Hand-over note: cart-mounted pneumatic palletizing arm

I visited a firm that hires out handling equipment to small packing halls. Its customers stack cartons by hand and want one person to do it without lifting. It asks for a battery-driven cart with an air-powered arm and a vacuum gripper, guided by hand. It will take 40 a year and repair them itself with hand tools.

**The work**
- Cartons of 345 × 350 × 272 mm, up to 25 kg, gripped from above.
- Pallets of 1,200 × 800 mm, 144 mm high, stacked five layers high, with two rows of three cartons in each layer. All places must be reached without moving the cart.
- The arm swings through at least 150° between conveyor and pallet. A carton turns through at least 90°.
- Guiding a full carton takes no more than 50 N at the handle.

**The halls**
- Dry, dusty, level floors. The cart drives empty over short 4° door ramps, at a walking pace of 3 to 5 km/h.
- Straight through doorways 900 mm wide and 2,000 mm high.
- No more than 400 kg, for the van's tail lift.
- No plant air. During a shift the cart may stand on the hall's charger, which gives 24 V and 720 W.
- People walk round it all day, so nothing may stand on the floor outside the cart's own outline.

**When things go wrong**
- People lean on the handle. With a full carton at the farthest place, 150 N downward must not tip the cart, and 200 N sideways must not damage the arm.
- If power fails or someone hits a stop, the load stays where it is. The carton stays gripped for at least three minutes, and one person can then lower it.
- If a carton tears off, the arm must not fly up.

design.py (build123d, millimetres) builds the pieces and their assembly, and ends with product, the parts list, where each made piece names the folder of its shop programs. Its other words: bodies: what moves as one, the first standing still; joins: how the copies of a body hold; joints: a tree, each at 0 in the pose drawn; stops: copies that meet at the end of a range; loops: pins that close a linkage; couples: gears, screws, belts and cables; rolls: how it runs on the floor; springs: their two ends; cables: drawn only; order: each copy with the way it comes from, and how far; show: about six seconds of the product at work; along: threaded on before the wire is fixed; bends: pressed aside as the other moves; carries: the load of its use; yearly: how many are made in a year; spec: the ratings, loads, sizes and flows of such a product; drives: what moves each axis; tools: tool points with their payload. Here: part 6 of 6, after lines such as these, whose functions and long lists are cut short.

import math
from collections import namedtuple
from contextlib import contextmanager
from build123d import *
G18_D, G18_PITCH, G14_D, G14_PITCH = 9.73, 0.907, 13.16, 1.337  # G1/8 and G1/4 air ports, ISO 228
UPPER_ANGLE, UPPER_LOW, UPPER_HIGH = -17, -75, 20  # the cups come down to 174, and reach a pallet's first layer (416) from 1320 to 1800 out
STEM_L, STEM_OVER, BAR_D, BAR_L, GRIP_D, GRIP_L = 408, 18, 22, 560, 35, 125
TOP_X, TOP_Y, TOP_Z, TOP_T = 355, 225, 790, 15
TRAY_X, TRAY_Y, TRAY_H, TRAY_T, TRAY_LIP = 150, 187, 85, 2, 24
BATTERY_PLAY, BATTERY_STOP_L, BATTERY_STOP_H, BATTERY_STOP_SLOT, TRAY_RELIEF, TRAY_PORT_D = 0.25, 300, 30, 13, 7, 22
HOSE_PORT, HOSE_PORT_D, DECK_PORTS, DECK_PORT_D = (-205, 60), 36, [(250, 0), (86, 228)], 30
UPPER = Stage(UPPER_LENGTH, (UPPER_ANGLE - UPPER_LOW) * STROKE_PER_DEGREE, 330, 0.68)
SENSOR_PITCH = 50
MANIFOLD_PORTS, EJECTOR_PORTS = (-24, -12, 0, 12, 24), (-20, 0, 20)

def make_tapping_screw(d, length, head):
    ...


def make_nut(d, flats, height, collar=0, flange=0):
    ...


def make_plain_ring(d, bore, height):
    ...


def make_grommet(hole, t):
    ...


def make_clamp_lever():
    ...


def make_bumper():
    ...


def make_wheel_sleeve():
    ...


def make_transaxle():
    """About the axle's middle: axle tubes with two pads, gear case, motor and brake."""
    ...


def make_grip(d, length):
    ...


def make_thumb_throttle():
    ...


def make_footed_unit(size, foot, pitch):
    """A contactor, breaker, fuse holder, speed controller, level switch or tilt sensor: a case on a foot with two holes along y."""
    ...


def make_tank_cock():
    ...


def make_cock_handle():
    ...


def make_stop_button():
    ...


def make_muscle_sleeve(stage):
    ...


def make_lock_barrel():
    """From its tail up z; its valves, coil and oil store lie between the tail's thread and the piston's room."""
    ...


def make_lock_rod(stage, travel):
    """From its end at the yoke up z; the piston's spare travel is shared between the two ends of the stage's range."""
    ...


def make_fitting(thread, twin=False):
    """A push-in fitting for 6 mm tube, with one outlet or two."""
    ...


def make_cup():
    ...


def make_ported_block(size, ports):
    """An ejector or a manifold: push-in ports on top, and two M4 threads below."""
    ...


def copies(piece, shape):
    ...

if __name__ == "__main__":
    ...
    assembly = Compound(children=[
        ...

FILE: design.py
        *copies("Stop button", make_stop_button()),  # Stop button
        *copies("Suction cup", make_cup()),  # Suction cup
        *copies("Swivel lever", make_clamp_lever()),  # Swivel lever
        *copies("Swivel stop", make_bumper()),  # Swivel stop
        *copies("Tank cock", make_tank_cock()),  # Tank cock
        *copies("Tapping screw 2.9x9.5", make_tapping_screw(2.9, 9.5, 5.5)),  # Tapping screw 2.9x9.5
        *copies("Tapping screw 3.5x16", make_tapping_screw(3.5, 16, 6.6)),  # Tapping screw 3.5x16
        *copies("Thick washer M10", make_plain_ring(28, 10.5, 4)),  # Thick washer M10
        *copies("Thick washer M8", make_plain_ring(21, 8.4, 4)),  # Thick washer M8
        *copies("Thin nut M12x1", make_nut(12, 18, 6)),  # Thin nut M12x1
        *copies("Thin nut M16x1.5", make_nut(16, 24, 8)),  # Thin nut M16x1.5
        *copies("Thin nut M8", make_nut(8, 13, 4)),  # Thin nut M8
        *copies("Thumb throttle", make_thumb_throttle()),  # Thumb throttle
        *copies("Tiller grip", make_grip(GRIP_D, GRIP_L)),  # Tiller grip
        *copies("Tilt sensor", make_footed_unit((30, 36, 13), 16, SENSOR_PITCH)),  # Tilt sensor
        *copies("Top grommet", make_grommet(HOSE_PORT_D, TOP_T)),  # Top grommet
        *copies("Transaxle", make_transaxle()),  # Transaxle
        *copies("Tray grommet", make_grommet(TRAY_PORT_D, TRAY_T)),  # Tray grommet
        *copies("Twin fitting", make_fitting(G18_D, twin=True)),  # Twin fitting
        *copies("Upper lock barrel", make_lock_barrel()),  # Upper lock barrel
        *copies("Upper lock rod", make_lock_rod(UPPER, UPPER_HIGH - UPPER_LOW)),  # Upper lock rod
        *copies("Upper muscle", make_muscle_sleeve(UPPER)),  # Upper muscle
        *copies("Vacuum manifold", make_ported_block((13, 62, 14), MANIFOLD_PORTS)),  # Vacuum manifold
        *copies("Valve handle", make_cock_handle()),  # Valve handle
        *copies("Washer M10", make_plain_ring(20, 10.5, 2)),  # Washer M10
        *copies("Washer M12", make_plain_ring(24, 13, 2.5)),  # Washer M12
        *copies("Washer M8", make_plain_ring(16, 8.4, 1.6)),  # Washer M8
        *copies("Wheel bearing sleeve", make_wheel_sleeve()),  # Wheel bearing sleeve
    ])
